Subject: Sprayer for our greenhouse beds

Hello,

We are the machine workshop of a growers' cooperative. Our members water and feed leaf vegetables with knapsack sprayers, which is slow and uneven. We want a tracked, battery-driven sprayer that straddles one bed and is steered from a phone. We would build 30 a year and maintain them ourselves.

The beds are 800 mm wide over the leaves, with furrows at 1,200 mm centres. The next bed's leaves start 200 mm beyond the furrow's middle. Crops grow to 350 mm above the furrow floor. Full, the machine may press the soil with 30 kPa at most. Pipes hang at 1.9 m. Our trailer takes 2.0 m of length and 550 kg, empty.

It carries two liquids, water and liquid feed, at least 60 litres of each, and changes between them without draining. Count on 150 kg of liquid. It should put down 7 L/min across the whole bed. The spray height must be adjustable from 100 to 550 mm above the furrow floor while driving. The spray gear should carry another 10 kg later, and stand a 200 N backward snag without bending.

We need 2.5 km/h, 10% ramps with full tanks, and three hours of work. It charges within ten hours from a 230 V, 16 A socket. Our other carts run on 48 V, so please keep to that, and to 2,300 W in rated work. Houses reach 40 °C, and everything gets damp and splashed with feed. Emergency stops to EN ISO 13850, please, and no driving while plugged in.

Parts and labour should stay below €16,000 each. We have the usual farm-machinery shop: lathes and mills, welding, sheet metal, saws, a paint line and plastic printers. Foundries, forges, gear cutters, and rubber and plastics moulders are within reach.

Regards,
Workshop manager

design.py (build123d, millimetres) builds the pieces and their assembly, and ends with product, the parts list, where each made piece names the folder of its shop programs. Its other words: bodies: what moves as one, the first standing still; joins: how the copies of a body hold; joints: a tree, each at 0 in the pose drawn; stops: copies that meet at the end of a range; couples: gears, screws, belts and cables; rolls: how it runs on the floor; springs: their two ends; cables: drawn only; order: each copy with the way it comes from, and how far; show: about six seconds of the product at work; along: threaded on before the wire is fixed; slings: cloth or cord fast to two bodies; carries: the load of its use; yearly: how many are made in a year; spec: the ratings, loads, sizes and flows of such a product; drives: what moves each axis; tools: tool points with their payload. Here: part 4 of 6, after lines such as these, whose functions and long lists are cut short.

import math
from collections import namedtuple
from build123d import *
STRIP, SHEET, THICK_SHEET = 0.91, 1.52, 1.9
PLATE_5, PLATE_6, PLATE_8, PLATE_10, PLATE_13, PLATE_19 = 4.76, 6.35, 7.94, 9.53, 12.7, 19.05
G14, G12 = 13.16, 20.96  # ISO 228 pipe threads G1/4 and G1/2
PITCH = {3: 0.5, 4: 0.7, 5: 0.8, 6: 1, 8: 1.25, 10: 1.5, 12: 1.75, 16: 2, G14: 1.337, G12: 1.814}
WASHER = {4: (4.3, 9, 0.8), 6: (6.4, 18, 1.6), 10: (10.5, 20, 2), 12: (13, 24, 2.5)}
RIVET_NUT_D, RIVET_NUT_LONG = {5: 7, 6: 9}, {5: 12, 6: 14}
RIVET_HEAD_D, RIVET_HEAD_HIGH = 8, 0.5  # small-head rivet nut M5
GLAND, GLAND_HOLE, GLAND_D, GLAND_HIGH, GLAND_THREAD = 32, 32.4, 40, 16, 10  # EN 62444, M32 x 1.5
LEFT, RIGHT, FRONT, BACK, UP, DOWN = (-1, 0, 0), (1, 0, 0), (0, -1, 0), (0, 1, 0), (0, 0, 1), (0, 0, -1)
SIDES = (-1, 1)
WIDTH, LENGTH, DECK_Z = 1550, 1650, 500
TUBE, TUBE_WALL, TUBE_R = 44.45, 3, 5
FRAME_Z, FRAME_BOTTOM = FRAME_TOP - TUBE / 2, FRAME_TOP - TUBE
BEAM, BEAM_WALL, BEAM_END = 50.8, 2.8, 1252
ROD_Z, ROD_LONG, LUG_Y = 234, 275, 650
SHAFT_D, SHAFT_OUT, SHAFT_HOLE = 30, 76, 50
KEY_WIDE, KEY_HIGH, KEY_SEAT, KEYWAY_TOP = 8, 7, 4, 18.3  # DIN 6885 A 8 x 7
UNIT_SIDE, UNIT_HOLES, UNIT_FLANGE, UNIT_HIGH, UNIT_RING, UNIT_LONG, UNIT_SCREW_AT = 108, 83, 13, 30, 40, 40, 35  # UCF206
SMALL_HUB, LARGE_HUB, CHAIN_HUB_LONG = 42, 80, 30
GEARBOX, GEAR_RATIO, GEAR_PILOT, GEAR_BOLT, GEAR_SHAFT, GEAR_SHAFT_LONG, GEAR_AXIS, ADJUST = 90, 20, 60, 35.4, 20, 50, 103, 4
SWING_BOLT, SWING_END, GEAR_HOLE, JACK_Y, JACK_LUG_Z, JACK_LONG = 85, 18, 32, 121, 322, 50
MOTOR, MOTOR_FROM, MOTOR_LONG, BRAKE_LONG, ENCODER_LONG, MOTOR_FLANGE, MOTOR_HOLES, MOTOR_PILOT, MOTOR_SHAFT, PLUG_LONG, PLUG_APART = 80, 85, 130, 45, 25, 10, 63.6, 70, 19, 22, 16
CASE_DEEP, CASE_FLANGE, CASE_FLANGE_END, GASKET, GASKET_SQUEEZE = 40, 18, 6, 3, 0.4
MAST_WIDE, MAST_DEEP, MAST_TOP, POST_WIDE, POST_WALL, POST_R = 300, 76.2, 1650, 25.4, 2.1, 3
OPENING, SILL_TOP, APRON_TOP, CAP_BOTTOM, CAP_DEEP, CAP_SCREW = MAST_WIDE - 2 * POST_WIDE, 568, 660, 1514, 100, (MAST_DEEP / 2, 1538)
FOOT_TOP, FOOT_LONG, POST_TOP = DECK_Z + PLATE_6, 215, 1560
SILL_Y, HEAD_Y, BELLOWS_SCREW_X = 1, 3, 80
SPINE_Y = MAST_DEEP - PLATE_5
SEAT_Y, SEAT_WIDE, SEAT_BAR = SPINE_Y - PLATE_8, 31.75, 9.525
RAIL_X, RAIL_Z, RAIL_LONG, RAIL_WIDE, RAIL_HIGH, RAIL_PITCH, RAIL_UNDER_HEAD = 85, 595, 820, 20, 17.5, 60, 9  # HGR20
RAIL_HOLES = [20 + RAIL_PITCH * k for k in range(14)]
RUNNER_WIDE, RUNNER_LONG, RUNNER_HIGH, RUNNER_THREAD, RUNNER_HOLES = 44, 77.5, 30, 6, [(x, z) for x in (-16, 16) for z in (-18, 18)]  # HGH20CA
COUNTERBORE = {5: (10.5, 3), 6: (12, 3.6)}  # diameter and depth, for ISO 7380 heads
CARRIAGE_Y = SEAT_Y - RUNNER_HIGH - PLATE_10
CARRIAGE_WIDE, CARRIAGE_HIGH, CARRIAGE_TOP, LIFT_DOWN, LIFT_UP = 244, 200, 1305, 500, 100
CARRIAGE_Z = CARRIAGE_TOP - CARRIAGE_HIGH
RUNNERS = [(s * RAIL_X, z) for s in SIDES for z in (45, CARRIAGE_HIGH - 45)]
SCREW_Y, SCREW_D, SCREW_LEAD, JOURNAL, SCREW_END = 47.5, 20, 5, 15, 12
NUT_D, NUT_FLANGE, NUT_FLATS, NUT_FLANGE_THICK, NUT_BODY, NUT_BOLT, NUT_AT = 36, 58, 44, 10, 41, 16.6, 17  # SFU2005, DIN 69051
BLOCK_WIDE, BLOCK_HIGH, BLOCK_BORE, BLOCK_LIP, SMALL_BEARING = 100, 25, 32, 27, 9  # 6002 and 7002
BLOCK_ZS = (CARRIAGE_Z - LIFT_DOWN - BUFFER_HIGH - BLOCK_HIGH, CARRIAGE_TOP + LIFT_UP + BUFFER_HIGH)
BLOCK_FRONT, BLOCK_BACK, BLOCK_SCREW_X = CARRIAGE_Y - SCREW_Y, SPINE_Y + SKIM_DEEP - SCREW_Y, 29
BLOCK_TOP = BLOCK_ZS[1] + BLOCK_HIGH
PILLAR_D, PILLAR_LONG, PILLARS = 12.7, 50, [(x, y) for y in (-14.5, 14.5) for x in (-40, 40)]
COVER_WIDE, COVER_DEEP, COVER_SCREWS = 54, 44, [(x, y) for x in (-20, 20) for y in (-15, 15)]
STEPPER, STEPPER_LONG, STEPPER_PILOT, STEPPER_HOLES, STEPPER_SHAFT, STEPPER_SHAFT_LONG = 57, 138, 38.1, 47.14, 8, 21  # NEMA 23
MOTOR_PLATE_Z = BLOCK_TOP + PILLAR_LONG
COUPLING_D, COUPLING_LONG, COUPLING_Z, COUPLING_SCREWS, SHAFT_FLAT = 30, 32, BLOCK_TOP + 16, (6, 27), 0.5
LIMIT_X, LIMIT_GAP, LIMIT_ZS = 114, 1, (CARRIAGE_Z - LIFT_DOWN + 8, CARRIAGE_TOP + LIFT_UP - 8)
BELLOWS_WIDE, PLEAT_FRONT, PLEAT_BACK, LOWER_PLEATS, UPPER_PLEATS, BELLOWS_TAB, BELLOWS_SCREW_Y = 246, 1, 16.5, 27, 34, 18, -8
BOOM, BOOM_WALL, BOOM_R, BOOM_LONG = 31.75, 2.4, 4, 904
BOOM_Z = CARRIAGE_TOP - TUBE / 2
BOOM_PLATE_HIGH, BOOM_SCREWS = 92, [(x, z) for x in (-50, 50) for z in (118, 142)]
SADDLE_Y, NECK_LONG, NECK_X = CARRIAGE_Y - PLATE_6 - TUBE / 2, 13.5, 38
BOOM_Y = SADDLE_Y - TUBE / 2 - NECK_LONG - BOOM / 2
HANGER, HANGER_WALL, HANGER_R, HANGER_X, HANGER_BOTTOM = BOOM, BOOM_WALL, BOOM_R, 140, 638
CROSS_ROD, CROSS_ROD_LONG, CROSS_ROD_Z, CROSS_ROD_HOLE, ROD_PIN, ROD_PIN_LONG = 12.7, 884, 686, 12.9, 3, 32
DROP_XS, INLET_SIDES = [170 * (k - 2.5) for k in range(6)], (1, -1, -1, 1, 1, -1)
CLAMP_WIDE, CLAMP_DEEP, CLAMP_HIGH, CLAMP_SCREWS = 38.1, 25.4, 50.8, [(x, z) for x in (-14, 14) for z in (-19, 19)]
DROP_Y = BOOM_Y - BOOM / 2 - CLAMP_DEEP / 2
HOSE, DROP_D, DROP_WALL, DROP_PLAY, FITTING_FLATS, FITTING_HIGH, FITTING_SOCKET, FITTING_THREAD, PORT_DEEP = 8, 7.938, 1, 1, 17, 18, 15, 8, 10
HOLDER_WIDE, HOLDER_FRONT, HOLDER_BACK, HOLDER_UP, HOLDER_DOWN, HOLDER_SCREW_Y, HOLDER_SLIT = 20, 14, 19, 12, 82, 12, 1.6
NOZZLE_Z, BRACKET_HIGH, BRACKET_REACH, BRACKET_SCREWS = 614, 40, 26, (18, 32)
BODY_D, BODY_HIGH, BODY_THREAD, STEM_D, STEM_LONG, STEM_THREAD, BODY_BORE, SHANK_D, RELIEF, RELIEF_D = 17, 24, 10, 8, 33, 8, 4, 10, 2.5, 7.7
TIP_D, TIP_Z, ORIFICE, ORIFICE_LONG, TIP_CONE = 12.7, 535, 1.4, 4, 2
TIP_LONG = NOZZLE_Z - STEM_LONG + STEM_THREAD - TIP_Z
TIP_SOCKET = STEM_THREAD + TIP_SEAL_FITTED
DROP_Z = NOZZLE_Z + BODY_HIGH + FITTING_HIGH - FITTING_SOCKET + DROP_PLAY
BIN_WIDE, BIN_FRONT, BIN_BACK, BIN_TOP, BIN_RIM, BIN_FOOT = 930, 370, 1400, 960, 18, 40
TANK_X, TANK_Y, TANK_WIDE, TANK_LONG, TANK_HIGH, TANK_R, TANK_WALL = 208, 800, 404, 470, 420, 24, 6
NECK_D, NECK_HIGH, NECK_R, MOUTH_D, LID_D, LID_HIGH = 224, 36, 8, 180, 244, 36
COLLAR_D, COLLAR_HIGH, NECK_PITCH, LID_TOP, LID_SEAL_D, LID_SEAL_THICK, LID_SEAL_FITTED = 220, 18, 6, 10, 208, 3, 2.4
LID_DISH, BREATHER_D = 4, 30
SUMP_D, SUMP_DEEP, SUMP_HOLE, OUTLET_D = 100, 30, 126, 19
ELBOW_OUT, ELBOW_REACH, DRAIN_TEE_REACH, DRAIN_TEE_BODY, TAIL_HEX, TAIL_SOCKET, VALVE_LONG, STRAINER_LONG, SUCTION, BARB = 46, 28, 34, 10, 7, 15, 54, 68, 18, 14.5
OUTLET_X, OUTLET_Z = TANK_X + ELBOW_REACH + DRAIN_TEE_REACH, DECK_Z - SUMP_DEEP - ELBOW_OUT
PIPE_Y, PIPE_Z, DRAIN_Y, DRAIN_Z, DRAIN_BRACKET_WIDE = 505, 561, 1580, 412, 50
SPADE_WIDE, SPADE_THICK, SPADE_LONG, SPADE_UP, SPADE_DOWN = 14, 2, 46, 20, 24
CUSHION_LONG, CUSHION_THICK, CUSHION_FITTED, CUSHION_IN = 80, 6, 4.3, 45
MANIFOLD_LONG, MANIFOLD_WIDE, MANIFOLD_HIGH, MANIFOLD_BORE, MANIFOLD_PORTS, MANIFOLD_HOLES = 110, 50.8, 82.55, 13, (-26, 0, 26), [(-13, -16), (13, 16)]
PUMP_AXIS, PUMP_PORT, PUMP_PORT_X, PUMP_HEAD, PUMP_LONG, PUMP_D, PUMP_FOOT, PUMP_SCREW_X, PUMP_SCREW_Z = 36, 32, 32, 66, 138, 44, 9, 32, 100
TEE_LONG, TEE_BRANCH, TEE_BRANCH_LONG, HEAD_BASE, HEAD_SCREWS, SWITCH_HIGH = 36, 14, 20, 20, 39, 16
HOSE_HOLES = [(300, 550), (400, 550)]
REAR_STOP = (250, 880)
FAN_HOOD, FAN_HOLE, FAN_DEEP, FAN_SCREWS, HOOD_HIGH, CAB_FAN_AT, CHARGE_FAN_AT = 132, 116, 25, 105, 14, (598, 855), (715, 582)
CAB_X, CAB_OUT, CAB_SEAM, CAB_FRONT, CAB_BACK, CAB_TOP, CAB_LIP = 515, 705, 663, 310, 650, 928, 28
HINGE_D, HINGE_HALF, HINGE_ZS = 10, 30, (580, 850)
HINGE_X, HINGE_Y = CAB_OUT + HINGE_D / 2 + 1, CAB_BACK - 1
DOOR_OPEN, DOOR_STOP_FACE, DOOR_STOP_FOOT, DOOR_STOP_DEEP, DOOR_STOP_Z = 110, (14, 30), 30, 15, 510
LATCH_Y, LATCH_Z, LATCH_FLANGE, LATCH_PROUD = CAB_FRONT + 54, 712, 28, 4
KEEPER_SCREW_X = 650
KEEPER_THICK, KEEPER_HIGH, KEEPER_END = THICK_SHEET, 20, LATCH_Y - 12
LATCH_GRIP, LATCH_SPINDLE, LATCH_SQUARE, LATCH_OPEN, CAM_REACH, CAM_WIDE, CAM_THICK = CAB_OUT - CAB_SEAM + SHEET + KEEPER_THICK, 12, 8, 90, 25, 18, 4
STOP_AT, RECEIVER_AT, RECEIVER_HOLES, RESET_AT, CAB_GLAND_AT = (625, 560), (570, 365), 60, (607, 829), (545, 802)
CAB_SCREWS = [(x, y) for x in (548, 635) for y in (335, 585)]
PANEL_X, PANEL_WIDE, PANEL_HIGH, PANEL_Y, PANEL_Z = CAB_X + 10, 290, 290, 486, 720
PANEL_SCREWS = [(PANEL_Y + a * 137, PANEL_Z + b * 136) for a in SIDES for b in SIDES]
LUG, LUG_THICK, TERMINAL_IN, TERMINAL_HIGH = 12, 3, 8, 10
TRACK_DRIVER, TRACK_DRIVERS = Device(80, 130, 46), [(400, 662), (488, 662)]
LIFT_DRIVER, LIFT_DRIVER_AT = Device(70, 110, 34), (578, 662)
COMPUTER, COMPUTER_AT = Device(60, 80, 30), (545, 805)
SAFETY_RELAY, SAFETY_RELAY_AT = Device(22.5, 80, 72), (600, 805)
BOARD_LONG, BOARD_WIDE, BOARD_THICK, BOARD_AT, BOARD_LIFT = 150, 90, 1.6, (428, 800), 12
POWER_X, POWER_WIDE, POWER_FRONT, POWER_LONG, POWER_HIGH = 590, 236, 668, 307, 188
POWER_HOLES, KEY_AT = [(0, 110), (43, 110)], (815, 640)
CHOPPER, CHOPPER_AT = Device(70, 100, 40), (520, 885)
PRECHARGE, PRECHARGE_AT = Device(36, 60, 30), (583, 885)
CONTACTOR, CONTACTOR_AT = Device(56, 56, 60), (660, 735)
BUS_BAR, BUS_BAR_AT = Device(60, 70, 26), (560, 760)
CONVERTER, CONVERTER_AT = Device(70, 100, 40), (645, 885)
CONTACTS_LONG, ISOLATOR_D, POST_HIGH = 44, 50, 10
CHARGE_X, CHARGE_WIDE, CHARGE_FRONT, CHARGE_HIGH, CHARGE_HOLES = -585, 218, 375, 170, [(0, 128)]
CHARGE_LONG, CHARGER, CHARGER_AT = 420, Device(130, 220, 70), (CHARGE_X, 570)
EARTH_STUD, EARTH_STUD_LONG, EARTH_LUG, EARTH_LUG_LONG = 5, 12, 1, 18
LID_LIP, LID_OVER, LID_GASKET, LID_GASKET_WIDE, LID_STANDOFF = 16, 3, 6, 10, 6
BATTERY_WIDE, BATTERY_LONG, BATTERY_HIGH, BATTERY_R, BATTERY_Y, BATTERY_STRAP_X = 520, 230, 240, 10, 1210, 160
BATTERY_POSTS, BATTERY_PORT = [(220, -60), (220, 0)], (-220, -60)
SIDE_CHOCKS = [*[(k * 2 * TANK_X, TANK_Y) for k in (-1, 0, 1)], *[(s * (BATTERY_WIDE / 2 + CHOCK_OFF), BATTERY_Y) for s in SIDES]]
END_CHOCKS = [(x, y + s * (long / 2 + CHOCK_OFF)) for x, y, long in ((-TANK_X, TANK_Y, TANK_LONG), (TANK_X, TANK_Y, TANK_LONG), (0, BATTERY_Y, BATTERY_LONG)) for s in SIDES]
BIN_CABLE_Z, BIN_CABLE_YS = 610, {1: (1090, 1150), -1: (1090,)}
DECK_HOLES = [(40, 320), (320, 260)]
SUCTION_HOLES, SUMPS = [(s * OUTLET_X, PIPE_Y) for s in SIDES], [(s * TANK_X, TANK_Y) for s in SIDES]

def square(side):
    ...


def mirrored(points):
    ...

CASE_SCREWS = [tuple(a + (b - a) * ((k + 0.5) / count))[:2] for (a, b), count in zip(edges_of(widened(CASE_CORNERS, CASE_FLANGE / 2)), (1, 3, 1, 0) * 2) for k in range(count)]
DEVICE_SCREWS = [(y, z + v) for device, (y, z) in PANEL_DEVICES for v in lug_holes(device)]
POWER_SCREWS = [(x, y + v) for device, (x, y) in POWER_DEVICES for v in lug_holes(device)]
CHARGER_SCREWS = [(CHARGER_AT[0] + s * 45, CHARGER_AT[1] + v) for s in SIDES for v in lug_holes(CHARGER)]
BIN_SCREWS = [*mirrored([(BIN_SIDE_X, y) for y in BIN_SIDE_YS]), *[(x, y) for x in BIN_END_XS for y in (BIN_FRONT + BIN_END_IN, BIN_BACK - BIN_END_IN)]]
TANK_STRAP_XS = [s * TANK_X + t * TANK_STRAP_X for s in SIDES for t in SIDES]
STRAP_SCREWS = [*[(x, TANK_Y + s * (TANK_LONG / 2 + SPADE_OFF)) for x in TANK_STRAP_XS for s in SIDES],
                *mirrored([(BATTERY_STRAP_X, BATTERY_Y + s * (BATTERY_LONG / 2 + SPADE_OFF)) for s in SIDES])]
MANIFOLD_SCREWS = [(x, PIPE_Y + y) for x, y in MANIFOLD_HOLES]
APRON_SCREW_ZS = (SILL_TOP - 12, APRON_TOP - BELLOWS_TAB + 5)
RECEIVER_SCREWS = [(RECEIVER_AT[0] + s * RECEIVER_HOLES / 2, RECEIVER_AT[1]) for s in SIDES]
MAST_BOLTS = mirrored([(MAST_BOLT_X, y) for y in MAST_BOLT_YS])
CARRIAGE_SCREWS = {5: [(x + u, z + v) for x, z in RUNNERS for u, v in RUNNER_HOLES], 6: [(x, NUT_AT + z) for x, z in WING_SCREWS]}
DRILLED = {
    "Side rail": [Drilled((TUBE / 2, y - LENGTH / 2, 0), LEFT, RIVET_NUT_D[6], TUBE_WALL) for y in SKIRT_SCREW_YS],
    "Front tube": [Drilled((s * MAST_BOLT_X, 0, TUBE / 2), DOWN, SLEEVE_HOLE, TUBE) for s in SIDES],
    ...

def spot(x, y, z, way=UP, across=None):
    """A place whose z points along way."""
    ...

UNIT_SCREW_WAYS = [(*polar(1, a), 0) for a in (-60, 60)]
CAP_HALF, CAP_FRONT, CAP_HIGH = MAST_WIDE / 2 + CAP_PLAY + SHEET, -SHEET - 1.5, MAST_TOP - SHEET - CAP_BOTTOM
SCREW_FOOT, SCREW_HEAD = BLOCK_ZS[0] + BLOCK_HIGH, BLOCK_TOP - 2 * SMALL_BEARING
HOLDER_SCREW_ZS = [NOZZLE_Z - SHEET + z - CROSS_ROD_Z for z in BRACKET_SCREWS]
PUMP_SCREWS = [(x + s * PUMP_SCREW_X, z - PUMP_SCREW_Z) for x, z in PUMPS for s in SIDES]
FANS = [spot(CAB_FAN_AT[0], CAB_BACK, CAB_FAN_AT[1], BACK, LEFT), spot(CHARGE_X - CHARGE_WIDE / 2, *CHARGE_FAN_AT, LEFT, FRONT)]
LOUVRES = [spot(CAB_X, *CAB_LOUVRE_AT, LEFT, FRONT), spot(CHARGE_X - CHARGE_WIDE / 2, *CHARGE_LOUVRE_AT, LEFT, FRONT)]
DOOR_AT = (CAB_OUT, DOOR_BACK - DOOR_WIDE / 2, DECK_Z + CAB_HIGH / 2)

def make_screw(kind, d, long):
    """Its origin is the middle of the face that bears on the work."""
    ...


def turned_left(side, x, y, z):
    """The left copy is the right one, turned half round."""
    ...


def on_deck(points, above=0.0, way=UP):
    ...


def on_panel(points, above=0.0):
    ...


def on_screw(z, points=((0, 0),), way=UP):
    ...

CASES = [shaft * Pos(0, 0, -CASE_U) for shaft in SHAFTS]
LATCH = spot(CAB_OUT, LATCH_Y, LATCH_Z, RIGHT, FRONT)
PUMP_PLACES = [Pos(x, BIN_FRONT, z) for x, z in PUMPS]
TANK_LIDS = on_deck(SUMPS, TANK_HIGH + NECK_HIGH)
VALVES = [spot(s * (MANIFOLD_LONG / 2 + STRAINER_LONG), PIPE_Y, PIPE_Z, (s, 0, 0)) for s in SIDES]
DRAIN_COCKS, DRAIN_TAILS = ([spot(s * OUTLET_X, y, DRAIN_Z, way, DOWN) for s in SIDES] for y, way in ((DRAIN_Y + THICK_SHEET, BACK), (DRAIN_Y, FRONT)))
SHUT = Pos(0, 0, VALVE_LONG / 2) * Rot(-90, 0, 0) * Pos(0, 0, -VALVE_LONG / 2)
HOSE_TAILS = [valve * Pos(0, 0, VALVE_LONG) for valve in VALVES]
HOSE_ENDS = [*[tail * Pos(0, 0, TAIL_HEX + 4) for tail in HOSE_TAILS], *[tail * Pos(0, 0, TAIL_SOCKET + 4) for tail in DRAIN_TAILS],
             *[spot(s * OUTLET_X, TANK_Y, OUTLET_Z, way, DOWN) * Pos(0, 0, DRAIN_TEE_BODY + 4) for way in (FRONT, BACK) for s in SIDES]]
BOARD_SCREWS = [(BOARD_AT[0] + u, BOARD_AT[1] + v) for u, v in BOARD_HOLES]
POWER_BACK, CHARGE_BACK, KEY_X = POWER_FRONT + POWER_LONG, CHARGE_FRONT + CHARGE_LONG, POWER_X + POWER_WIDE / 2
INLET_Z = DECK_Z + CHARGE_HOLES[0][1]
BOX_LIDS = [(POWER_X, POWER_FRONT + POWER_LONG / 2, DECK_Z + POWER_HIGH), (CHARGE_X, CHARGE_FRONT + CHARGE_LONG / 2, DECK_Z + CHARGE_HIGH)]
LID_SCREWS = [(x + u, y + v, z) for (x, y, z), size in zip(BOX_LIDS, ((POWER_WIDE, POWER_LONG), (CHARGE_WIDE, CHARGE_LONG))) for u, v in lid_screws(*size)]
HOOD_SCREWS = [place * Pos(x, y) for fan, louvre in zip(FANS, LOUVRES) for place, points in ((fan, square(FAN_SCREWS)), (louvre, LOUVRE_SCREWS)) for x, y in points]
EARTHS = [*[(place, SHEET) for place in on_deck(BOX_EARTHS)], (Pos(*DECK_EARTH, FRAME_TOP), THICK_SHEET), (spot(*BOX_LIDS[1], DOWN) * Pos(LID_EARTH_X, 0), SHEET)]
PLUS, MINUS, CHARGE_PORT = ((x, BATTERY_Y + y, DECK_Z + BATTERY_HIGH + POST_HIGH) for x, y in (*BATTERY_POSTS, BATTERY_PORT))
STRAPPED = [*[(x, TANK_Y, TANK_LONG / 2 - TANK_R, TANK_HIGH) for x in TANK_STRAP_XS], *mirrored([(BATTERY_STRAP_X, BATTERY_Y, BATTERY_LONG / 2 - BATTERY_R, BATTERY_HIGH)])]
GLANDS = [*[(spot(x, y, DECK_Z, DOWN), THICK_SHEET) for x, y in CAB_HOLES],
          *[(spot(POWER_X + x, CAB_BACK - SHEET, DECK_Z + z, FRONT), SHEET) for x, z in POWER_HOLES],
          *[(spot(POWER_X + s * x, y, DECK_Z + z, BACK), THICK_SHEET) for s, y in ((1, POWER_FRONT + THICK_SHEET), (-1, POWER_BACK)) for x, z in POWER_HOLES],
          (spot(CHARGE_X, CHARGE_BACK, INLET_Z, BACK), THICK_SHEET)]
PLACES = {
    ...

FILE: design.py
    "Case gasket": [case * Pos(0, 0, CASE_DEEP - GASKET_SQUEEZE) for case in CASES],
    "Chain case": CASES,
    "Case flange": [case * Pos(0, 0, CASE_DEEP - PLATE_5) for case in CASES],
    "Case screw": [case * spot(x, y, CASE_DEEP - PLATE_5, DOWN) for case in CASES for x, y in CASE_SCREWS],
    # mast
    "Mast foot": [Pos(0, 0, DECK_Z)],
    "Post": [turned_left(s, (MAST_WIDE - POST_WIDE) / 2, MAST_DEEP / 2, FOOT_TOP) for s in SIDES],
    "Spine": [Pos(0, SPINE_Y, 0)],
    "Rail seat": [Pos(s * RAIL_X, SEAT_Y, RAIL_Z) for s in SIDES],
    "Gusset": [Pos(s * (MAST_WIDE / 2 - POST_R - PLATE_5 / 2), MAST_DEEP, FOOT_TOP) for s in SIDES],
    "Sill": [Pos(0, SILL_Y, 0)],
    "Head strip": [Pos(0, HEAD_Y, CAP_BOTTOM)],
    "Mast bolt": on_deck(MAST_BOLTS, PLATE_6),
    "Mast washer": on_deck(MAST_BOLTS, FRAME_BOTTOM - DECK_Z, DOWN),
    "Mast nut": on_deck(MAST_BOLTS, FRAME_BOTTOM - DECK_Z - WASHER[10][2], DOWN),
    "Apron": [Pos(0, SILL_Y + PLATE_5, 0)],
    "Apron nut": [spot(s * BELLOWS_SCREW_X, SILL_Y + PLATE_5 + THICK_SHEET, z, BACK) for z in APRON_SCREW_ZS for s in SIDES],
    "Apron screw": [spot(s * BELLOWS_SCREW_X, SILL_Y, APRON_SCREW_ZS[0], FRONT) for s in SIDES],
    "Rivet nut": [spot(s * (MAST_WIDE / 2 - RIVET_NUT_LONG[5]), *CAP_SCREW, (s, 0, 0)) for s in SIDES],
    "Cap": [Pos(0, 0, CAP_BOTTOM)],
    "Cap top": [Pos(0, 0, CAP_BOTTOM)],

    "Cap screw": [spot(s * CAP_HALF, *CAP_SCREW, (s, 0, 0)) for s in SIDES],
    "Lower bellows": [Pos(0, 0, APRON_TOP)],
    "Upper bellows": [spot(0, 0, CAP_BOTTOM, DOWN, LEFT)],
    "Bellows screw": [spot(s * BELLOWS_SCREW_X, y - SHEET, z, FRONT) for y, z in ((SILL_Y + PLATE_5, APRON_SCREW_ZS[1]), (HEAD_Y, CAP_BOTTOM + BELLOWS_TAB - 5)) for s in SIDES],
    "Saddle screw": [spot(s * BELLOWS_SCREW_X, BELLOWS_SCREW_Y, BOOM_Z + t * (TUBE / 2 + SHEET), (0, 0, t)) for t in SIDES for s in SIDES],
    # lift
    "Rail": [Pos(s * RAIL_X, SEAT_Y, RAIL_Z) for s in SIDES],
    "Rail screw": [spot(s * RAIL_X, SEAT_Y - RAIL_UNDER_HEAD, RAIL_Z + z, FRONT) for s in SIDES for z in RAIL_HOLES],
    "Runner": [Pos(x, SEAT_Y, CARRIAGE_Z + z) for x, z in RUNNERS],
    "Carriage": [Pos(0, CARRIAGE_Y, CARRIAGE_Z)],
    "Runner screw": [spot(x, CARRIAGE_Y + COUNTERBORE[5][1], CARRIAGE_Z + z, FRONT) for x, z in CARRIAGE_SCREWS[5]],
    "Nut bracket": on_screw(CARRIAGE_Z + NUT_AT),
    "Wing screw": [spot(x, CARRIAGE_Y + COUNTERBORE[6][1], CARRIAGE_Z + z, FRONT) for x, z in CARRIAGE_SCREWS[6]],
    "Ball nut": on_screw(CARRIAGE_Z + NUT_AT),
    "Ball nut screw": on_screw(CARRIAGE_Z + NUT_AT - NUT_FLANGE_THICK, square(2 * NUT_BOLT), DOWN),
    "Ball screw": on_screw(0),
    "Bearing block": [place for z in BLOCK_ZS for place in on_screw(z)],
    "Block screw": [spot(s * BLOCK_SCREW_X, MAST_DEEP, z + BLOCK_HIGH / 2, BACK) for z in BLOCK_ZS for s in SIDES],
    "Bearing cover": [place for z in BLOCK_ZS for place in on_screw(z + BLOCK_HIGH)],
    "Cover screw": [place for z in BLOCK_ZS for place in on_screw(z + BLOCK_HIGH + PLATE_5, COVER_SCREWS)],
    "Foot bearing inner": on_screw(SCREW_FOOT - SMALL_BEARING) + on_screw(SCREW_FOOT - 2 * SMALL_BEARING),
    "Foot bearing outer": on_screw(SCREW_FOOT - SMALL_BEARING) + on_screw(SCREW_FOOT - 2 * SMALL_BEARING),
    "Thrust bearing inner": on_screw(SCREW_HEAD) + on_screw(SCREW_HEAD + SMALL_BEARING),
    "Thrust bearing outer": on_screw(SCREW_HEAD) + on_screw(SCREW_HEAD + SMALL_BEARING),
    "Screw lock nut": on_screw(BLOCK_TOP),
    "Buffer": on_screw(BLOCK_ZS[0] + BLOCK_HIGH, PILLARS[:2]) + on_screw(BLOCK_ZS[1], PILLARS[:2], DOWN),
    "Pillar": on_screw(BLOCK_TOP, PILLARS),
    "Motor plate": on_screw(MOTOR_PLATE_Z),
    "Pillar screw": on_screw(MOTOR_PLATE_Z + PLATE_10, PILLARS),
    "Coupling": on_screw(COUPLING_Z),
    "Coupling screw": [spot(0, SCREW_Y - d / 2 + SHAFT_FLAT - 8, COUPLING_Z + z, FRONT) for d, z in zip((SCREW_END, STEPPER_SHAFT), COUPLING_SCREWS)],
    "Lift motor": on_screw(MOTOR_PLATE_Z + PLATE_10),
    "Lift motor shaft": on_screw(MOTOR_PLATE_Z + PLATE_10),
    "Lift motor screw": on_screw(MOTOR_PLATE_Z + PLATE_10 + 5, square(STEPPER_HOLES)),
    "Limit switch": [spot(LIMIT_X, MAST_DEEP, z, BACK) for z in LIMIT_ZS],
    # boom and drops
    "Boom plate": [Pos(0, CARRIAGE_Y - PLATE_6, CARRIAGE_Z)],
    "Boom screw": [spot(x, CARRIAGE_Y - PLATE_6, CARRIAGE_Z + z, FRONT) for x, z in BOOM_SCREWS],
    "Saddle": [Pos(0, SADDLE_Y, BOOM_Z)],
    "Neck": [Pos(s * NECK_X, BOOM_Y + (BOOM + NECK_LONG) / 2, BOOM_Z) for s in SIDES],
    "Boom": [Pos(0, BOOM_Y, BOOM_Z)],
    "Hanger": [Pos(s * HANGER_X, BOOM_Y, HANGER_BOTTOM) for s in SIDES],
    "Saddle plug": [spot(s * CARRIAGE_WIDE / 2, SADDLE_Y, BOOM_Z, (s, 0, 0)) for s in SIDES],
    "Boom plug": [spot(s * BOOM_LONG / 2, BOOM_Y, BOOM_Z, (s, 0, 0)) for s in SIDES],
    "Hanger plug": [spot(s * HANGER_X, BOOM_Y, HANGER_BOTTOM, DOWN) for s in SIDES],
    "Cross rod": [Pos(0, BOOM_Y, CROSS_ROD_Z)],
    "Cross rod pin": [spot(s * HANGER_X, BOOM_Y + ROD_PIN_LONG / 2, CROSS_ROD_Z, FRONT) for s in SIDES],
    "Boom block": [Pos(x, DROP_Y, BOOM_Z) for x in DROP_XS],
    "Back plate": [Pos(x, BOOM_Y + BOOM / 2, BOOM_Z) for x in DROP_XS],
    "Clamp screw": [spot(x + u, DROP_Y - CLAMP_DEEP / 2, BOOM_Z + v, FRONT) for x in DROP_XS for u, v in CLAMP_SCREWS],
    "Inlet fitting": [spot(x + s * CLAMP_WIDE / 2, DROP_Y, BOOM_Z, (s, 0, 0)) for x, s in zip(DROP_XS, INLET_SIDES)],
    "Port plug": [spot(x - s * CLAMP_WIDE / 2, DROP_Y, BOOM_Z, (-s, 0, 0)) for x, s in zip(DROP_XS, INLET_SIDES)],
    "Drop fitting": [spot(x, DROP_Y, BOOM_Z - CLAMP_HIGH / 2, DOWN) for x in DROP_XS],
    "Drop tube": [Pos(x, DROP_Y, DROP_Z) for x in DROP_XS],
    "Nozzle holder": [Pos(x, BOOM_Y, CROSS_ROD_Z) for x in DROP_XS],
    "Pinch screw": [Pos(x, BOOM_Y + HOLDER_SCREW_Y, CROSS_ROD_Z + HOLDER_UP) for x in DROP_XS],
    "Nozzle bracket": [Pos(x, BOOM_Y - HOLDER_FRONT, NOZZLE_Z - SHEET) for x in DROP_XS],
    "Bracket screw": [spot(x, BOOM_Y - HOLDER_FRONT - SHEET, CROSS_ROD_Z + z, FRONT) for x in DROP_XS for z in HOLDER_SCREW_ZS],
    "Nozzle body": [Pos(x, DROP_Y, NOZZLE_Z) for x in DROP_XS],
    "Nozzle fitting": [Pos(x, DROP_Y, NOZZLE_Z + BODY_HIGH) for x in DROP_XS],
    "Nozzle nut": [spot(x, DROP_Y, NOZZLE_Z - SHEET, DOWN) for x in DROP_XS],
    "Nozzle tip": [Pos(x, DROP_Y, TIP_Z) for x in DROP_XS],
    "Tip seal": [Pos(x, DROP_Y, TIP_Z + TIP_LONG - TIP_SOCKET) for x in DROP_XS],
    # bin, tanks and pumps
    "Bin left": [Pos(-BIN_WIDE / 2, 0, DECK_Z)],
    "Bin right": [Pos(BIN_WIDE / 2, 0, DECK_Z)],
    "Bin front": [Pos(0, BIN_FRONT, DECK_Z)],
    "Bin rear": [spot(0, BIN_BACK, DECK_Z, UP, LEFT)],
    "Bin screw": on_deck(BIN_SCREWS, SHEET),
    "Chock": on_deck(SIDE_CHOCKS) + [spot(x, y, DECK_Z, UP, BACK) for x, y in END_CHOCKS],
    "Tank left": [Pos(-TANK_X, TANK_Y, DECK_Z)],
    "Tank right": [Pos(TANK_X, TANK_Y, DECK_Z)],
    "Filler neck": on_deck(SUMPS, TANK_HIGH + COLLAR_HIGH),
    "Tank lid": TANK_LIDS,
    "Breather valve": [lid * Pos(0, 0, -LID_DISH) for lid in TANK_LIDS],
    "Tank lid seal": [lid * Pos(0, 0, LID_SEAL_FITTED - LID_SEAL_THICK) for lid in TANK_LIDS],
    "Tank strap": on_deck([(x, TANK_Y) for x in TANK_STRAP_XS]),
    "Strap cushion": [Pos(x, y + s * (flat - CUSHION_IN), DECK_Z + high + CUSHION_FITTED - CUSHION_THICK) for x, y, flat, high in STRAPPED for s in SIDES],
    "Spade bolt": on_deck(STRAP_SCREWS),
    "Strap washer": on_deck(STRAP_SCREWS, -THICK_SHEET, DOWN),
    "Strap nut": on_deck(STRAP_SCREWS, -THICK_SHEET - WASHER[6][2], DOWN),
    "Outlet elbow": [spot(s * TANK_X, TANK_Y, DECK_Z - SUMP_DEEP, DOWN, (s, 0, 0)) for s in SIDES],
    "Drain tee": [spot(s * OUTLET_X, TANK_Y, OUTLET_Z, BACK, (s, 0, 0)) for s in SIDES],
    "Valve body": VALVES + DRAIN_COCKS,
    "Valve plug": VALVES + [cock * SHUT for cock in DRAIN_COCKS],
    "Strainer": [spot(s * MANIFOLD_LONG / 2, PIPE_Y, PIPE_Z, (s, 0, 0), FRONT) for s in SIDES],
    "Manifold": on_deck([(0, PIPE_Y)]),
    "Manifold washer": on_deck(MANIFOLD_SCREWS, MANIFOLD_HIGH),
    "Manifold screw": on_deck(MANIFOLD_SCREWS, MANIFOLD_HIGH + WASHER[6][2]),
    "Hose tail": HOSE_TAILS,
    "Drain tail": DRAIN_TAILS,
    "Hose clip": [end * Pos(0, 0, 7) for end in HOSE_ENDS],
    "Manifold fitting": on_deck([(x, PIPE_Y) for x in MANIFOLD_PORTS], MANIFOLD_HIGH),
    "Pump motor": PUMP_PLACES,
    "Pump head": PUMP_PLACES,
    "Pump switch": PUMP_PLACES,
    "Head screw": [pump * Pos(x, y - PUMP_AXIS, HEAD_BASE - PUMP_HEAD) for pump in PUMP_PLACES for x, y in square(HEAD_SCREWS)],
    "Pump tee": [pump * spot(-PUMP_PORT_X, -PUMP_AXIS, -PUMP_PORT, LEFT) for pump in PUMP_PLACES],
    "Pump fitting": [pump * spot(PUMP_PORT_X, -PUMP_AXIS, -PUMP_PORT, RIGHT) for pump in PUMP_PLACES],
    "Pump screw": [spot(x, BIN_FRONT - PUMP_FOOT, z, FRONT) for x, z in PUMP_SCREWS],
    "Pump nut": [spot(x, BIN_FRONT + SHEET, z, BACK) for x, z in PUMP_SCREWS],
    "Bin grommet": [*[spot(x, BIN_FRONT, z, FRONT) for x, z in HOSE_HOLES], *[spot(s * BIN_WIDE / 2, y, BIN_CABLE_Z, (s, 0, 0)) for s in SIDES for y in BIN_CABLE_YS[s]]],
    "Deck grommet": on_deck(DECK_HOLES + SUCTION_HOLES),
    # cabinet
    "Cabinet": [Pos(0, 0, DECK_Z)],
    "Cabinet roof": [Pos(0, 0, CAB_TOP - THICK_SHEET)],
    "Cabinet floor": [Pos(0, 0, DECK_Z)],
    "Cabinet screw": on_deck(CAB_SCREWS, THICK_SHEET),
    "Box gland": [place for place, _ in GLANDS],
    "Box gland nut": [place * spot(0, 0, -wall, DOWN, BACK) for place, wall in GLANDS],
    "Gland": [spot(CAB_GLAND_AT[0], CAB_FRONT, CAB_GLAND_AT[1], FRONT)],
    "Gland nut": [spot(CAB_GLAND_AT[0], CAB_FRONT + SHEET, CAB_GLAND_AT[1], BACK)],
    "Keeper screw": [spot(KEEPER_SCREW_X, CAB_FRONT, LATCH_Z, FRONT)],
    "Latch keeper": [Pos(0, 0, LATCH_Z)],
    "Keeper nut": [spot(KEEPER_SCREW_X, CAB_FRONT + SHEET + KEEPER_THICK, LATCH_Z, BACK)],
    "Door": [spot(*DOOR_AT, LEFT)],
    "Door jamb": [Pos(CAB_SEAM, CAB_BACK - SHEET, DECK_Z)],
    "Door seal": [Pos(CAB_SEAM, *DOOR_AT[1:])],
    "Hinge pin": [Pos(HINGE_X, HINGE_Y, z) for z in HINGE_ZS],
    "Hinge socket": [Pos(HINGE_X, HINGE_Y, z) for z in HINGE_ZS],
    "Latch housing": [LATCH],
    "Latch spindle": [LATCH],
    "Latch cam": [LATCH * Pos(0, 0, -LATCH_GRIP)],
    "Latch washer": [LATCH * spot(0, 0, -LATCH_GRIP - CAM_THICK, DOWN)],
    "Latch screw": [LATCH * spot(0, 0, -LATCH_GRIP - CAM_THICK - WASHER[6][2], DOWN)],
    "Latch nut": [LATCH * spot(0, 0, -SHEET, DOWN)],
    "Door stop": [Pos(HINGE_X, HINGE_Y, DOOR_STOP_Z)],
    "Cabinet fan": FANS[:1],
    "Charger fan": FANS[1:],
    "Louvre": LOUVRES,
    "Hood nut": [place * spot(0, 0, -SHEET, DOWN) for place in HOOD_SCREWS],
    "Hood screw": [place * Pos(0, 0, HOOD_HIGH) for place in HOOD_SCREWS],
    "Panel standoff": [spot(CAB_X, y, z, RIGHT) for y, z in PANEL_SCREWS],
    "Heat plate": [Pos(PANEL_X, PANEL_Y, PANEL_Z)],
    "Panel screw": on_panel(PANEL_SCREWS),
    "Track driver": on_panel(TRACK_DRIVERS),
    "Lift driver": on_panel([LIFT_DRIVER_AT]),
    "Computer": on_panel([COMPUTER_AT]),
    "Safety relay": on_panel([SAFETY_RELAY_AT]),
    "Device screw": on_panel(DEVICE_SCREWS, LUG_THICK),
    "Board standoff": on_panel(BOARD_SCREWS, -PLATE_5),
    "Control board": on_panel([BOARD_AT], BOARD_LIFT - PLATE_5),
    "Board screw": on_panel(BOARD_SCREWS, BOARD_LIFT - PLATE_5 + BOARD_THICK),
    "Stop button": [Pos(*STOP_AT, CAB_TOP), spot(REAR_STOP[0], BIN_BACK, REAR_STOP[1], BACK)],
    "Stop contacts": [spot(*STOP_AT, CAB_TOP - THICK_SHEET, DOWN), spot(REAR_STOP[0], BIN_BACK - SHEET, REAR_STOP[1], FRONT)],
    "Reset button": [spot(RESET_AT[0], CAB_FRONT, RESET_AT[1], FRONT)],
    "Reset contacts": [spot(RESET_AT[0], CAB_FRONT + SHEET, RESET_AT[1], BACK)],
    "Receiver": [Pos(*RECEIVER_AT, CAB_TOP)],
    "Receiver nut": [spot(x, y, CAB_TOP - THICK_SHEET, DOWN) for x, y in RECEIVER_SCREWS],
    "Receiver screw": [Pos(x, y, CAB_TOP + LUG_THICK) for x, y in RECEIVER_SCREWS],
    # power
    "Battery": on_deck([(0, BATTERY_Y)]),
    "Battery strap": on_deck(mirrored([(BATTERY_STRAP_X, BATTERY_Y)])),
    "Power box": on_deck([(POWER_X, POWER_FRONT)]),
    "Power box end": [Pos(POWER_X, POWER_FRONT, DECK_Z), spot(POWER_X, POWER_BACK, DECK_Z, UP, LEFT)],
    "Power box lid": [spot(*BOX_LIDS[0], DOWN)],
    "Power box gasket": [spot(*BOX_LIDS[0], DOWN) * Pos(0, 0, SHEET)],
    "Main fuse": [Pos(*PLUS)],
    "Terminal bolt": [Pos(*PLUS) * Pos(0, 0, LUG_THICK)],
    "Charge fuse": [Pos(*CHARGE_PORT)],
    "Brake chopper": on_deck([CHOPPER_AT], SHEET),
    "Precharge relay": on_deck([PRECHARGE_AT], SHEET),
    "Contactor": on_deck([CONTACTOR_AT], SHEET),
    "Bus bar": on_deck([BUS_BAR_AT], SHEET),
    "Converter": on_deck([CONVERTER_AT], SHEET),
    "Lug screw": on_deck(POWER_SCREWS + CHARGER_SCREWS, SHEET + LUG_THICK),
    "Isolator": [spot(KEY_X, *KEY_AT, RIGHT)],
    "Isolator nut": [spot(KEY_X, *KEY_AT, RIGHT)],
    "Charger box": on_deck([(CHARGE_X, CHARGE_FRONT)]),
    "Charger box end": [Pos(CHARGE_X, CHARGE_FRONT, DECK_Z), spot(CHARGE_X, CHARGE_BACK, DECK_Z, UP, LEFT)],
    "Charger box lid": [spot(*BOX_LIDS[1], DOWN)],
    "Charger box gasket": [spot(*BOX_LIDS[1], DOWN) * Pos(0, 0, SHEET)],
    "Charger": on_deck([CHARGER_AT], SHEET),
    "Earth stud": [place for place, _ in EARTHS],
    "Earth lug": [place * Pos(0, 0, sheet) for place, sheet in EARTHS],
    "Earth nut": [place * Pos(0, 0, sheet + EARTH_LUG) for place, sheet in EARTHS],
    "Charge socket": [spot(CHARGE_X, CHARGE_FRONT, INLET_Z, FRONT)],
    "Socket shell": [spot(CHARGE_X, CHARGE_FRONT + THICK_SHEET, INLET_Z, BACK)],
    "Lid nut": [Pos(x, y, z - SHEET - LID_STANDOFF) for x, y, z in LID_SCREWS],
    "Lid washer": [Pos(*at) for at in LID_SCREWS],
    "Lid screw": [Pos(x, y, z + WASHER[4][2]) for x, y, z in LID_SCREWS],
}

# Standard screws by their use: kind, thread, length. Those without a lock nut get medium threadlocker, except on covers and in plastics.
STANDARDS = {"cap": "ISO4762 M", "button": "ISO7380 M", "sunk": "ISO10642 M", "hex": "ISO4017 M", "set": "ISO4026 M", "rod": "ROD M", "tapping": "TAPPING "}
SCREWS = {
    "Front box screw": ("button", 6, 10), "Skirt screw": ("button", 6, 16), "Stay screw": ("button", 8, 16), "Leg bolt": ("hex", 12, 25), "Tension rod": ("rod", 16, ROD_LONG),
    "Wheel bolt": ("hex", 12, 90), "Sprocket bolt": ("hex", 10, 30), "Hub set screw": ("set", 6, 6), "Flange bolt": ("hex", 10, 35), "Insert set screw": ("set", 6, 5),
    "Large wheel set screw": ("set", 6, 10), "Small wheel set screw": ("set", 6, 8), "Gearbox bolt": ("sunk", 8, 20), "Case screw": ("cap", 6, 14), "Mast bolt": ("hex", 10, 70),
    "Apron screw": ("sunk", 4, 10), "Cap screw": ("button", 5, 16), "Bellows screw": ("button", 4, 6), "Saddle screw": ("button", 3, 5), "Rail screw": ("cap", 5, 16),
    "Runner screw": ("button", 5, 12), "Wing screw": ("button", 6, 16), "Ball nut screw": ("cap", 6, 20), "Block screw": ("cap", 6, 16), "Cover screw": ("button", 4, 12),
    "Pillar screw": ("cap", 6, 70), "Coupling screw": ("set", 5, 8), "Lift motor screw": ("cap", 4, 14), "Boom screw": ("sunk", 6, 16), "Clamp screw": ("cap", 4, 65),
    "Pinch screw": ("tapping", 4.2, 32), "Bracket screw": ("tapping", 3.5, 13), "Bin screw": ("cap", 6, 10), "Manifold screw": ("cap", 6, 90),
    "Pump screw": ("button", 6, 16), "Cabinet screw": ("cap", 6, 10), "Panel screw": ("cap", 5, 12), "Device screw": ("cap", 4, 8), "Board screw": ("button", 3, 6),
    "Receiver screw": ("button", 4, 8), "Lug screw": ("cap", 6, 12), "Lid screw": ("button", 4, 8), "Motor screw": ("cap", 6, 20), "Head screw": ("cap", 4, 25),
    "Idler bolt": ("hex", 12, 120), "Drive bolt": ("hex", 12, 25), "Swing bolt": ("hex", 12, 20), "Jack screw": ("hex", 10, JACK_LONG), "Guard screw": ("cap", 6, 14), "Guard bolt": ("cap", 6, 14),
    "Hood screw": ("button", 4, 20), "Terminal bolt": ("hex", 8, 16), "Keeper screw": ("button", 6, 12), "Latch screw": ("button", 6, 12),
}
GROMMETS = ("Bin grommet", "Deck grommet")
FITTINGS, TUBE_FITTINGS = ("Inlet fitting", "Manifold fitting", "Pump fitting"), ("Drop fitting", "Nozzle fitting")


def placed(name, piece):
    return [place * piece for place in PLACES[name]]


def screws(name):
    return placed(name, make_screw(*SCREWS[name]))


# ================================================================ pieces
RED, BLACK = "#ee2419 paint", "#202020 paint"
STEEL, SHEET_STEEL, STAINLESS, ALUMINIUM = "mild steel S235", "steel DC01", "stainless steel 304", "aluminium 6061-T6"


def thread(d, start, end, male=False, pitch=None):
    return {"male": male, "d": d, "pitch": pitch or PITCH[d], "from": list(start), "to": list(end)}


def port(at, way, d, deep, male=False, pitch=None):
    return thread(d, at, Vector(at) + Vector(way) * deep, male, pitch)


def made(material, finish, *names, threads=()):
    pieces = {}
    for name in names:
        pieces[name] = {"folder": name.lower().replace(" ", "_"), "material": material, "finish": finish}
        if found := [*threads, *[port(hole.at, hole.along, hole.thread, hole.thread_depth, pitch=hole.pitch) for hole in DRILLED.get(name, ()) if hole.thread]]:
            pieces[name]["threads"] = found
    return pieces


def bought(name, material, finish, grams, *threads, **more):
    return {"bought": name, "material": material, "finish": finish, "grams": grams, **({"threads": list(threads)} if threads else {}), **more}


def standard_screw(name, kind, d, long):
    """Bolts are zinc-plated 8.8, set screws and rail screws hardened and black, and all others stainless A2."""
    if kind == "set" or name == "Rail screw":
        grade = {}
    elif kind in ("hex", "rod"):
        grade = {"finish": "zinc steel"}
    else:
        grade = {"material": STAINLESS, "finish": RED if name in ("Skirt screw", "Apron screw", "Lid screw", "Keeper screw") else "stainless steel"}
    return {"bought": f"{STANDARDS[kind]}{d}x{long}", **grade}


SERVO_MOTOR = "brushless servo motor 48 V 1 kW 3000 rpm 3.2 N m, 80 mm flange, IP65, with 4 N m spring brake 24 V and encoder"
REDUCER = "right-angle planetary gearbox 20:1, 90 mm frame, 110 N m, 4 kN radial"
WHEEL_BEARING = "sealed deep-groove ball bearing 6204 2RS"
STEPPER_MOTOR = "closed-loop stepper motor NEMA 23, 48 V 4 A 2 N m, with power-off brake 24 V and encoder"
FLANGE_UNIT, GUIDE, BALL_SCREW = "flange bearing unit UCF206, sealed", "profile rail guide HGR20 x 820 with two HGH20CA blocks", "ball screw SFU2005 x 890 with flanged nut and wipers"
PUMP, VALVE, THRUST_BEARING = "diaphragm pump 24 V 30 W, 3.2 L/min at 2.5 bar, EPDM, with 4 bar pressure switch", "ball valve G1/2, PP and EPDM", "angular contact ball bearing 7002 2RS"
CAM_LATCH = "quarter-turn latch with wing knob, detent and O-ring, long housing M22 x 1.5"
PANEL_THREAD = port((0, 0, 0), DOWN, 22, 11.9, True, 1.5), port((0, 0, 0), UP, 22, 12, pitch=1.5)

PIECES = {
    **made(STEEL, RED, "Side rail", "Front tube", "Cross tube", "Mast stringer", "Stringer", "Frame pad", "Mast foot", "Post", "Spine", "Rail seat", "Gusset", "Sill", "Head strip",
           "Boom plate", "Saddle", "Neck", "Boom", "Hanger", "Chock", "Crush sleeve", "Door stop"),
    **made("alloy steel 42CrMo4", RED, "Cross rod"),
    **made(SHEET_STEEL, RED, "Front deck", "Rear deck", "Skirt", "Front box left", "Front box right", "Front box end", "Cap", "Cap top", "Bin left", "Bin right", "Bin front", "Bin rear",
           "Cabinet", "Cabinet roof", "Cabinet floor", "Door jamb", "Door", "Power box", "Power box end", "Power box lid", "Charger box", "Charger box end", "Charger box lid", "Drain bracket"),
    **made(STEEL, BLACK, "Track beam", "Inner side plate", "Outer side plate", "Spring lug", "Stub", "Leg", "Leg pad", "Drive plate", "Skirt stay", "Fork slide", "Yoke", "Fork arm",
           "Drive stub", "Drive pad", "Swing plate", "Jack lug", "Guard lug", "Case flange"),
    **made(SHEET_STEEL, BLACK, "Chain case", "Apron", "Mud guard"),
    **made("steel C45", BLACK, "Idler", "Roller", "Sprocket"),
    **made("steel C45", "zinc steel", "Sprocket hub", "Sprocket shaft", "Idler hub"),
    **made("free-cutting steel 11SMnPb30", "zinc steel", "Axle", "Axle spacer", "Spring seat", "Idler axle", "Idler spacer", "Idler sleeve", "Hub spacer"),
    **made("spring steel", BLACK, "Recoil spring"),
    **made(ALUMINIUM, "aluminium", "Carriage", "Nut bracket", "Bearing block", "Bearing cover", "Pillar", "Motor plate", "Boom block", "Back plate", "Heat plate"),
    **made(STAINLESS, "stainless steel", "Drop tube", "Nozzle bracket", "Tank strap", "Battery strap", "Latch keeper"),
    **made("PETG", "#ffc820 plastic", "Nozzle holder"),
    **made("brass C360", "nickel", "Nozzle body", threads=[port((0, 0, BODY_HIGH), DOWN, G14, PORT_DEEP), port((0, 0, -RELIEF), DOWN, SHANK_D, BODY_THREAD - RELIEF, True), port((0, 0, -STEM_LONG), UP, 8, STEM_THREAD + 1, True)]),
    **made("HDPE", "white plastic", "Tank left", "Tank right"),
    **made("acetal (POM)", "white plastic", "Manifold"),
    **made("rubber NBR", "black rubber", "Case gasket"),
    **made("foam", "black rubber", "Door seal", "Power box gasket", "Charger box gasket"),
    **made("FR4", "green plastic", "Control board"),
    **{name: standard_screw(name, *size) for name, size in SCREWS.items()},
    **{name: {"bought": standard} for name, standard in {
        "Deck nut": "CLINCH M6", "Pump nut": "CLINCH M6", "Apron nut": "CLINCH M4", "Receiver nut": "CLINCH M4", "Lid nut": "STANDOFF M4x6", "Earth stud": "STUD M5x12", "Earth nut": "ISO7040 M5",
        "Leg washer": "ISO7089 M12", "Wheel washer": "ISO7089 M12", "Flange nut": "ISO7040 M10", "Rod nut": "ISO4032 M16", "Rod lock nut": "ISO4035 M16", "Wheel nut": "ISO7040 M12", "Mast nut": "ISO7040 M10",
        "Nozzle nut": "ISO4035 M10", "Jack nut": "ISO4035 M10", "Mast washer": "ISO7089 M10", "Panel standoff": "STANDOFF M5x10", "Board standoff": "STANDOFF M3x12",
        "Drive washer": "ISO7089 M12", "Swing washer": "ISO7089 M12", "Guard nut": "CLINCH M6", "Hood nut": "CLINCH M4", "Strap nut": "ISO7040 M6", "Keeper nut": "ISO7040 M6", "Lid washer": "NYLON M4",
        "Foot bearing inner": "BEARING 6002", "Foot bearing outer": "BEARING 6002", "Gland": "GLAND M16"}.items()},
    **{name: bought("cable grommet 32 x 26", "rubber EPDM", "black rubber", 4) for name in GROMMETS},
    **{name: bought(f"ribbed flush plug for {side:g} square tube", "LDPE", "black plastic", grams)
       for name, side, grams in (("Side rail plug", TUBE, 7), ("Leg plug", TUBE, 7), ("Saddle plug", TUBE, 7), ("Beam plug", BEAM, 9), ("Boom plug", BOOM, 4), ("Hanger plug", HANGER, 4))},
    **{name: bought("push-in fitting G1/4 for 8 mm tube, with O-ring and grab ring", "brass", "nickel", 16, port((0, 0, 0), DOWN, G14, FITTING_THREAD, True)) for name in FITTINGS},
    **{name: bought("compression fitting G1/4 for 5/16 in tube, with ferrule and O-ring", "brass", "nickel", 20, port((0, 0, 0), DOWN, G14, FITTING_THREAD, True)) for name in TUBE_FITTINGS},
    "Rubber track": bought("rubber track belt 180 x 60 x 48 with steel cords and bars", "rubber NR", "#2c302c rubber", 17000),
    "Circlip": bought("circlip DIN 472 47 x 1.75", "spring steel", "blackened steel", 7, flexible=True),
    "Wheel bearing inner": bought(WHEEL_BEARING, "bearing steel 100Cr6", "steel", 36),
    "Wheel bearing outer": bought(WHEEL_BEARING, "bearing steel 100Cr6", "steel", 72),
    "Inner lip seal": bought("radial shaft seal with dust lip DIN 3760 AS 25 x 42 x 7", "rubber NBR", "black rubber", 11),
    "Outer lip seal": bought("radial shaft seal with dust lip DIN 3760 AS 25 x 47 x 7", "rubber NBR", "black rubber", 14),
    "Hub key": bought("parallel key DIN 6885 A 8 x 7 x 50", "steel C45", "steel", 21),
    "Chain wheel key": bought("parallel key DIN 6885 A 8 x 7 x 36", "steel C45", "steel", 15),
    "Flange housing": bought(FLANGE_UNIT, "cast iron", "#2f4f6f paint", 900),
    "Flange insert": bought(FLANGE_UNIT, "bearing steel 100Cr6", "steel", 200, *[port((way[0] * SHAFT_D / 2, way[1] * SHAFT_D / 2, UNIT_SCREW_AT), way, 6, 5) for way in UNIT_SCREW_WAYS]),
    "Large chain wheel": bought("chain sprocket 10B-1, 24 teeth, hardened, finished to 30 long, bore 30 with keyway", "steel C45", "blackened steel", 1450, thread(6, (KEYWAY_TOP, 0, 20), (LARGE_HUB / 2, 0, 20))),
    "Small chain wheel": bought("chain sprocket 10B-1, 12 teeth, hardened, bore 20 with keyway", "steel C45", "blackened steel", 330, thread(6, (12.8, 0, 20), (SMALL_HUB / 2, 0, 20))),
    "Drive chain": bought("roller chain ISO 606 10B-1, 50 links, greased", "steel", "blackened steel", 750),

    "Gearbox": bought(REDUCER, "aluminium", "aluminium", 4400, *[port((x, y, 0), UP, 8, 14) for x, y in square(2 * GEAR_BOLT)],
                      *[port((x, -MOTOR_FROM, GEAR_AXIS + z), BACK, 6, 12) for x, z in square(MOTOR_HOLES)]),
    "Gearbox input": bought(REDUCER, "alloy steel 42CrMo4", "steel", 240),
    "Gearbox shaft": bought(REDUCER, "alloy steel 42CrMo4", "steel", 950),
    "Track motor": bought(SERVO_MOTOR, "aluminium", BLACK, 3200),
    "Motor rotor": bought(SERVO_MOTOR, "steel", "steel", 1200),
    "Lower bellows": bought("pleated bellows 246 x 16, 100 to 720 long, coated polyester", "fabric", "#1c1c1c plastic", 260),
    "Upper bellows": bought("pleated bellows 246 x 16, 95 to 720 long, coated polyester", "fabric", "#1c1c1c plastic", 250),
    "Rail": bought(GUIDE, "hardened steel", "steel", 1810),
    "Runner": bought(GUIDE, "hardened steel", "steel", 300, *[port((x, -RUNNER_HIGH, z), BACK, 5, RUNNER_THREAD) for x, z in RUNNER_HOLES]),
    "Ball screw": bought(BALL_SCREW, "hardened steel", "steel", 2000, port((0, 0, BLOCK_TOP), UP, JOURNAL, 13, True, 1)),
    "Ball nut": bought(BALL_SCREW, "hardened steel", "steel", 340),
    "Thrust bearing inner": bought(THRUST_BEARING, "bearing steel 100Cr6", "steel", 10),
    "Thrust bearing outer": bought(THRUST_BEARING, "bearing steel 100Cr6", "steel", 22),
    "Screw lock nut": bought("self-locking bearing nut M15 x 1", "steel", "blackened steel", 26, port((0, 0, 0), UP, JOURNAL, 12, pitch=1)),
    "Buffer": bought("rubber buffer 20 x 10 with M6 stud", "rubber NR", "black rubber", 9, port((0, 0, 0), DOWN, 6, 9, True)),
    "Coupling": bought("jaw coupling 30 x 32, bores 12 and 8", "aluminium", "aluminium", 52, *[port((0, -COUPLING_D / 2, z), BACK, 5, (COUPLING_D - d) / 2) for d, z in zip((SCREW_END, STEPPER_SHAFT), COUPLING_SCREWS)]),
    "Lift motor": bought(STEPPER_MOTOR, "steel", BLACK, 1300),
    "Lift motor shaft": bought(STEPPER_MOTOR, "steel", "steel", 330),
    "Limit switch": bought("inductive limit switch M8 x 1, 2 mm range on all metals, 24 V NPN, normally closed, with lock nut", "stainless steel", "nickel", 20, port((0, 0, 0), DOWN, 8, 40, True, 1)),
    "Nozzle tip": bought("cone spray nozzle M8, 45 deg, 1.6 L/min at 2.5 bar, with anti-drip valve 0.5 bar", "brass", "brass", 32, port((0, 0, TIP_LONG), DOWN, 8, TIP_SOCKET)),
    "Tip seal": bought("flat seal 4 x 7.5 x 1.5", "rubber EPDM", "black rubber", 0.1),
    "Port plug": bought("screw plug G1/4 with O-ring", "PA6", "black plastic", 3, port((0, 0, 0), DOWN, G14, FITTING_THREAD, True)),
    "Filler neck": bought("weld-on filler neck with a 224 x 6 buttress thread", "HDPE", "white plastic", 230, port((0, 0, 0), UP, NECK_D, NECK_HIGH - COLLAR_HIGH, True, NECK_PITCH)),
    "Tank lid": bought("screw lid for a 224 x 6 buttress neck, with tether", "PP", "#f060b0 plastic", 390, port((0, 0, LID_TOP - LID_HIGH), UP, NECK_D, LID_HIGH - LID_TOP, pitch=NECK_PITCH),
                       port((0, 0, -LID_DISH), DOWN, G14, FITTING_THREAD)),
    "Breather valve": bought("two-way tank safety valve G1/4, relief at 0.02 bar, vacuum break at 0.005 bar", "PP", "#f060b0 plastic", 9, port((0, 0, 0), DOWN, G14, FITTING_THREAD, True)),
    "Tank lid seal": bought("flat lid seal 176 x 208 x 3", "rubber EPDM", "black rubber", 33),
    "Drain tee": bought("hose tee 13 x G1/2 x 13", "PP", "black plastic", 20, port((-DRAIN_TEE_REACH, 0, 0), LEFT, G12, 11, True)),
    "Spade bolt": bought("weld-on spade bolt M6 x 44", STAINLESS, "stainless steel", 20, port((0, 0, -SPADE_DOWN), UP, 6, SPADE_DOWN + SPADE_UP - 4, True)),
    "Outlet elbow": bought("weld-on tank elbow G1/2", "HDPE", "white plastic", 40, port((ELBOW_REACH, 0, ELBOW_OUT), LEFT, G12, 13)),
    "Valve body": bought(VALVE, "PP", "black plastic", 40, port((0, 0, 0), DOWN, G12, 11, True), port((0, 0, VALVE_LONG), DOWN, G12, 13)),
    "Valve plug": bought(VALVE, "PP", "blue plastic", 10),
    "Strainer": bought("line strainer G1/2, 50 mesh", "PP", "black plastic", 80, port((0, 0, 0), DOWN, G12, 11, True), port((0, 0, STRAINER_LONG), DOWN, G12, 13)),
    "Hose tail": bought("hose tail G1/2 x 13", "PP", "black plastic", 9, port((0, 0, 0), DOWN, G12, 11, True)),
    "Drain tail": bought("hose tail 13 with female G1/2", "PP", "black plastic", 9, port((0, 0, 0), UP, G12, 11)),
    "Cable clip": bought("weld-on bend-over cable clip 12 x 1", SHEET_STEEL, RED, 7.5),
    "Hose clip": bought("worm-drive hose clip 12 to 22 x 9", STAINLESS, "stainless steel", 12),
    "Strap cushion": bought("self-adhesive EPDM foam tape 25 x 6, 80 long", "foam", "black rubber", 1),
    "Pump motor": bought(PUMP, "steel", BLACK, 420, *[port((x, y - PUMP_AXIS, -PUMP_HEAD), DOWN, 4, 5) for x, y in square(HEAD_SCREWS)]),
    "Pump head": bought(PUMP, "PP", "#e6d8b8 plastic", 130, *[port((s * PUMP_PORT_X, -PUMP_AXIS, -PUMP_PORT), (-s, 0, 0), G14, PORT_DEEP) for s in SIDES],
                        port((0, -PUMP_AXIS, -SWITCH_HIGH), DOWN, G14, PORT_DEEP)),
    "Pump switch": bought(PUMP, "PP", "black plastic", 20, port((0, -PUMP_AXIS, -SWITCH_HIGH), DOWN, G14, FITTING_THREAD, True)),
    "Pump tee": bought("push-in run tee G1/4 for 8 mm tube", "acetal (POM)", "white plastic", 12, port((0, 0, 0), DOWN, G14, FITTING_THREAD, True)),
    "Box gland": bought("split cable gland M32 x 1.5 with a slit insert for each cable", "PA6", "black plastic", 24, port((0, 0, 0), DOWN, GLAND, GLAND_THREAD, True, 1.5)),
    "Box gland nut": bought("gland lock nut M32 x 1.5", "PA6", "black plastic", 4, port((0, 0, 0), UP, GLAND, 5, pitch=1.5)),
    "Earth lug": bought("ring terminal M5 for the earth wire, with toothed washer", "copper", "tin", 2),
    "Gland nut": bought("gland lock nut M16 x 1.5", "PA6", "grey plastic", 2, port((0, 0, 0), UP, 16, 5, pitch=1.5)),
    "Hinge pin": bought("weld-on lift-off hinge 10 x 60, pin half", STEEL, RED, 32),
    "Hinge socket": bought("weld-on lift-off hinge 10 x 60, socket half", STEEL, RED, 24),
    "Latch housing": bought(CAM_LATCH, STAINLESS, "stainless steel", 100, port((0, 0, 0), DOWN, 22, LATCH_GRIP - 0.3, True, 1.5)),
    "Latch spindle": bought(CAM_LATCH, STAINLESS, "stainless steel", 52, port((0, 0, 0.3 - LATCH_GRIP - CAM_THICK), UP, 6, 12)),
    "Latch cam": bought("ramped cam 25 long for a quarter-turn latch, 8 mm square", STAINLESS, "stainless steel", 15),
    "Cabinet fan": bought("filter fan 120 mm, 24 V 5 W, 40 m3/h through its outlet, IP54", "ABS V0", "grey plastic", 260),
    "Charger fan": bought("filter fan 120 mm, 230 V 5 W, double insulated, 40 m3/h through its outlet, IP54", "ABS V0", "grey plastic", 300),
    "Louvre": bought("outlet louvre 200 x 56 with filter mat, IP54", "ABS V0", "grey plastic", 80),
    "Track driver": bought("brushless servo driver 48 V, 30 A rated, 60 A peak, with safe torque off, ready output, CAN and a separately fed 24 V brake output", "aluminium", BLACK, 600),
    "Lift driver": bought("closed-loop stepper driver 48 V 6 A, with safe torque off, ready output, CAN and a separately fed 24 V brake output", "aluminium", BLACK, 300),
    "Computer": bought("single-board computer 5 V 5 W with CAN, in a metal case", "aluminium", "aluminium", 180),
    "Safety relay": bought("safety relay 24 V, two channels, four contacts 6 A, manual reset", "PA6 V0", "yellow plastic", 190),
    "Stop button": bought("emergency stop mushroom head 40 mm, 22 mm mount", "PA6", "red plastic", 25, PANEL_THREAD[0]),
    "Stop contacts": bought("emergency stop switch block, 2 NC, 24 V 6 A", "PA6 V0", "black plastic", 35, PANEL_THREAD[1]),
    "Reset button": bought("push button head, 22 mm mount", "PA6", "black plastic", 12, PANEL_THREAD[0]),
    "Reset contacts": bought("push button switch block, 1 NO, 24 V 6 A", "PA6 V0", "black plastic", 25, PANEL_THREAD[1]),
    "Receiver": bought("Wi-Fi and remote-control receiver 5 V 1 W, IP67", "ASA", "#303030 plastic", 60),
    "Battery": bought("LiFePO4 battery 48 V 100 Ah, IP65, with protection board (BMS), thermistor and terminal boots", "ABS V0", "#30343a plastic", 42000,
                      port((*BATTERY_POSTS[0], BATTERY_HIGH + POST_HIGH), DOWN, 8, 15), port((*BATTERY_PORT, BATTERY_HIGH + POST_HIGH), UP, 22, 10, True, 1.5)),
    "Main fuse": bought("battery terminal fuse 100 A 80 V on a bar, with cover", "copper", "black plastic", 130),
    "Charge fuse": bought("screw-on charging plug with fuse 20 A 80 V, IP67", "PA6 V0", "black plastic", 40, PANEL_THREAD[1]),
    "Brake chopper": bought("braking chopper for a 48 V bus, clamps at 60 V, with its 1.2 ohm resistor for 1 kJ a stop", "aluminium", "aluminium", 450),
    "Precharge relay": bought("precharge relay 48 V, coil 24 V, with 22 ohm resistor and a delayed output for the contactor's coil", "PBT-GF30 V0", "black plastic", 90),
    "Contactor": bought("sealed main contactor 48 V 150 A, coil 24 V, with terminal covers", "PBT-GF30 V0", "black plastic", 420),
    "Bus bar": bought("two-pole distribution block 150 A, covered, with branch fuses 40 A, 40 A and 7.5 A", "PBT-GF30 V0", "grey plastic", 260),
    "Converter": bought("potted DC-DC converter 48 V to 24 V 10 A, with a 10 A fuse in its lead", "aluminium", "aluminium", 480),
    "Isolator": bought("battery isolator switch 48 V 150 A with key, 22 mm mount", "PBT-GF30 V0", "#701010 plastic", 190, port((0, 0, -SHEET), UP, 22, SHEET + 9, True, 1.5)),
    "Isolator nut": bought("panel nut M22 x 1.5", "PA6", "#701010 plastic", 3, port((0, 0, 0), UP, 22, 6, pitch=1.5)),
    "Rivet nut": bought("small-head rivet nut M5", "steel", "zinc steel", 2, port((0, 0, 0), UP, 5, RIVET_NUT_LONG[5] + RIVET_HEAD_HIGH)),
    "Skirt nut": bought("flush rivet nut M6", "steel", "zinc steel", 4, port((0, 0, 0), UP, 6, RIVET_NUT_LONG[6])),
    "Latch nut": bought("panel nut M22 x 1.5", STAINLESS, "stainless steel", 10, port((0, 0, 0), UP, 22, 5, pitch=1.5)),
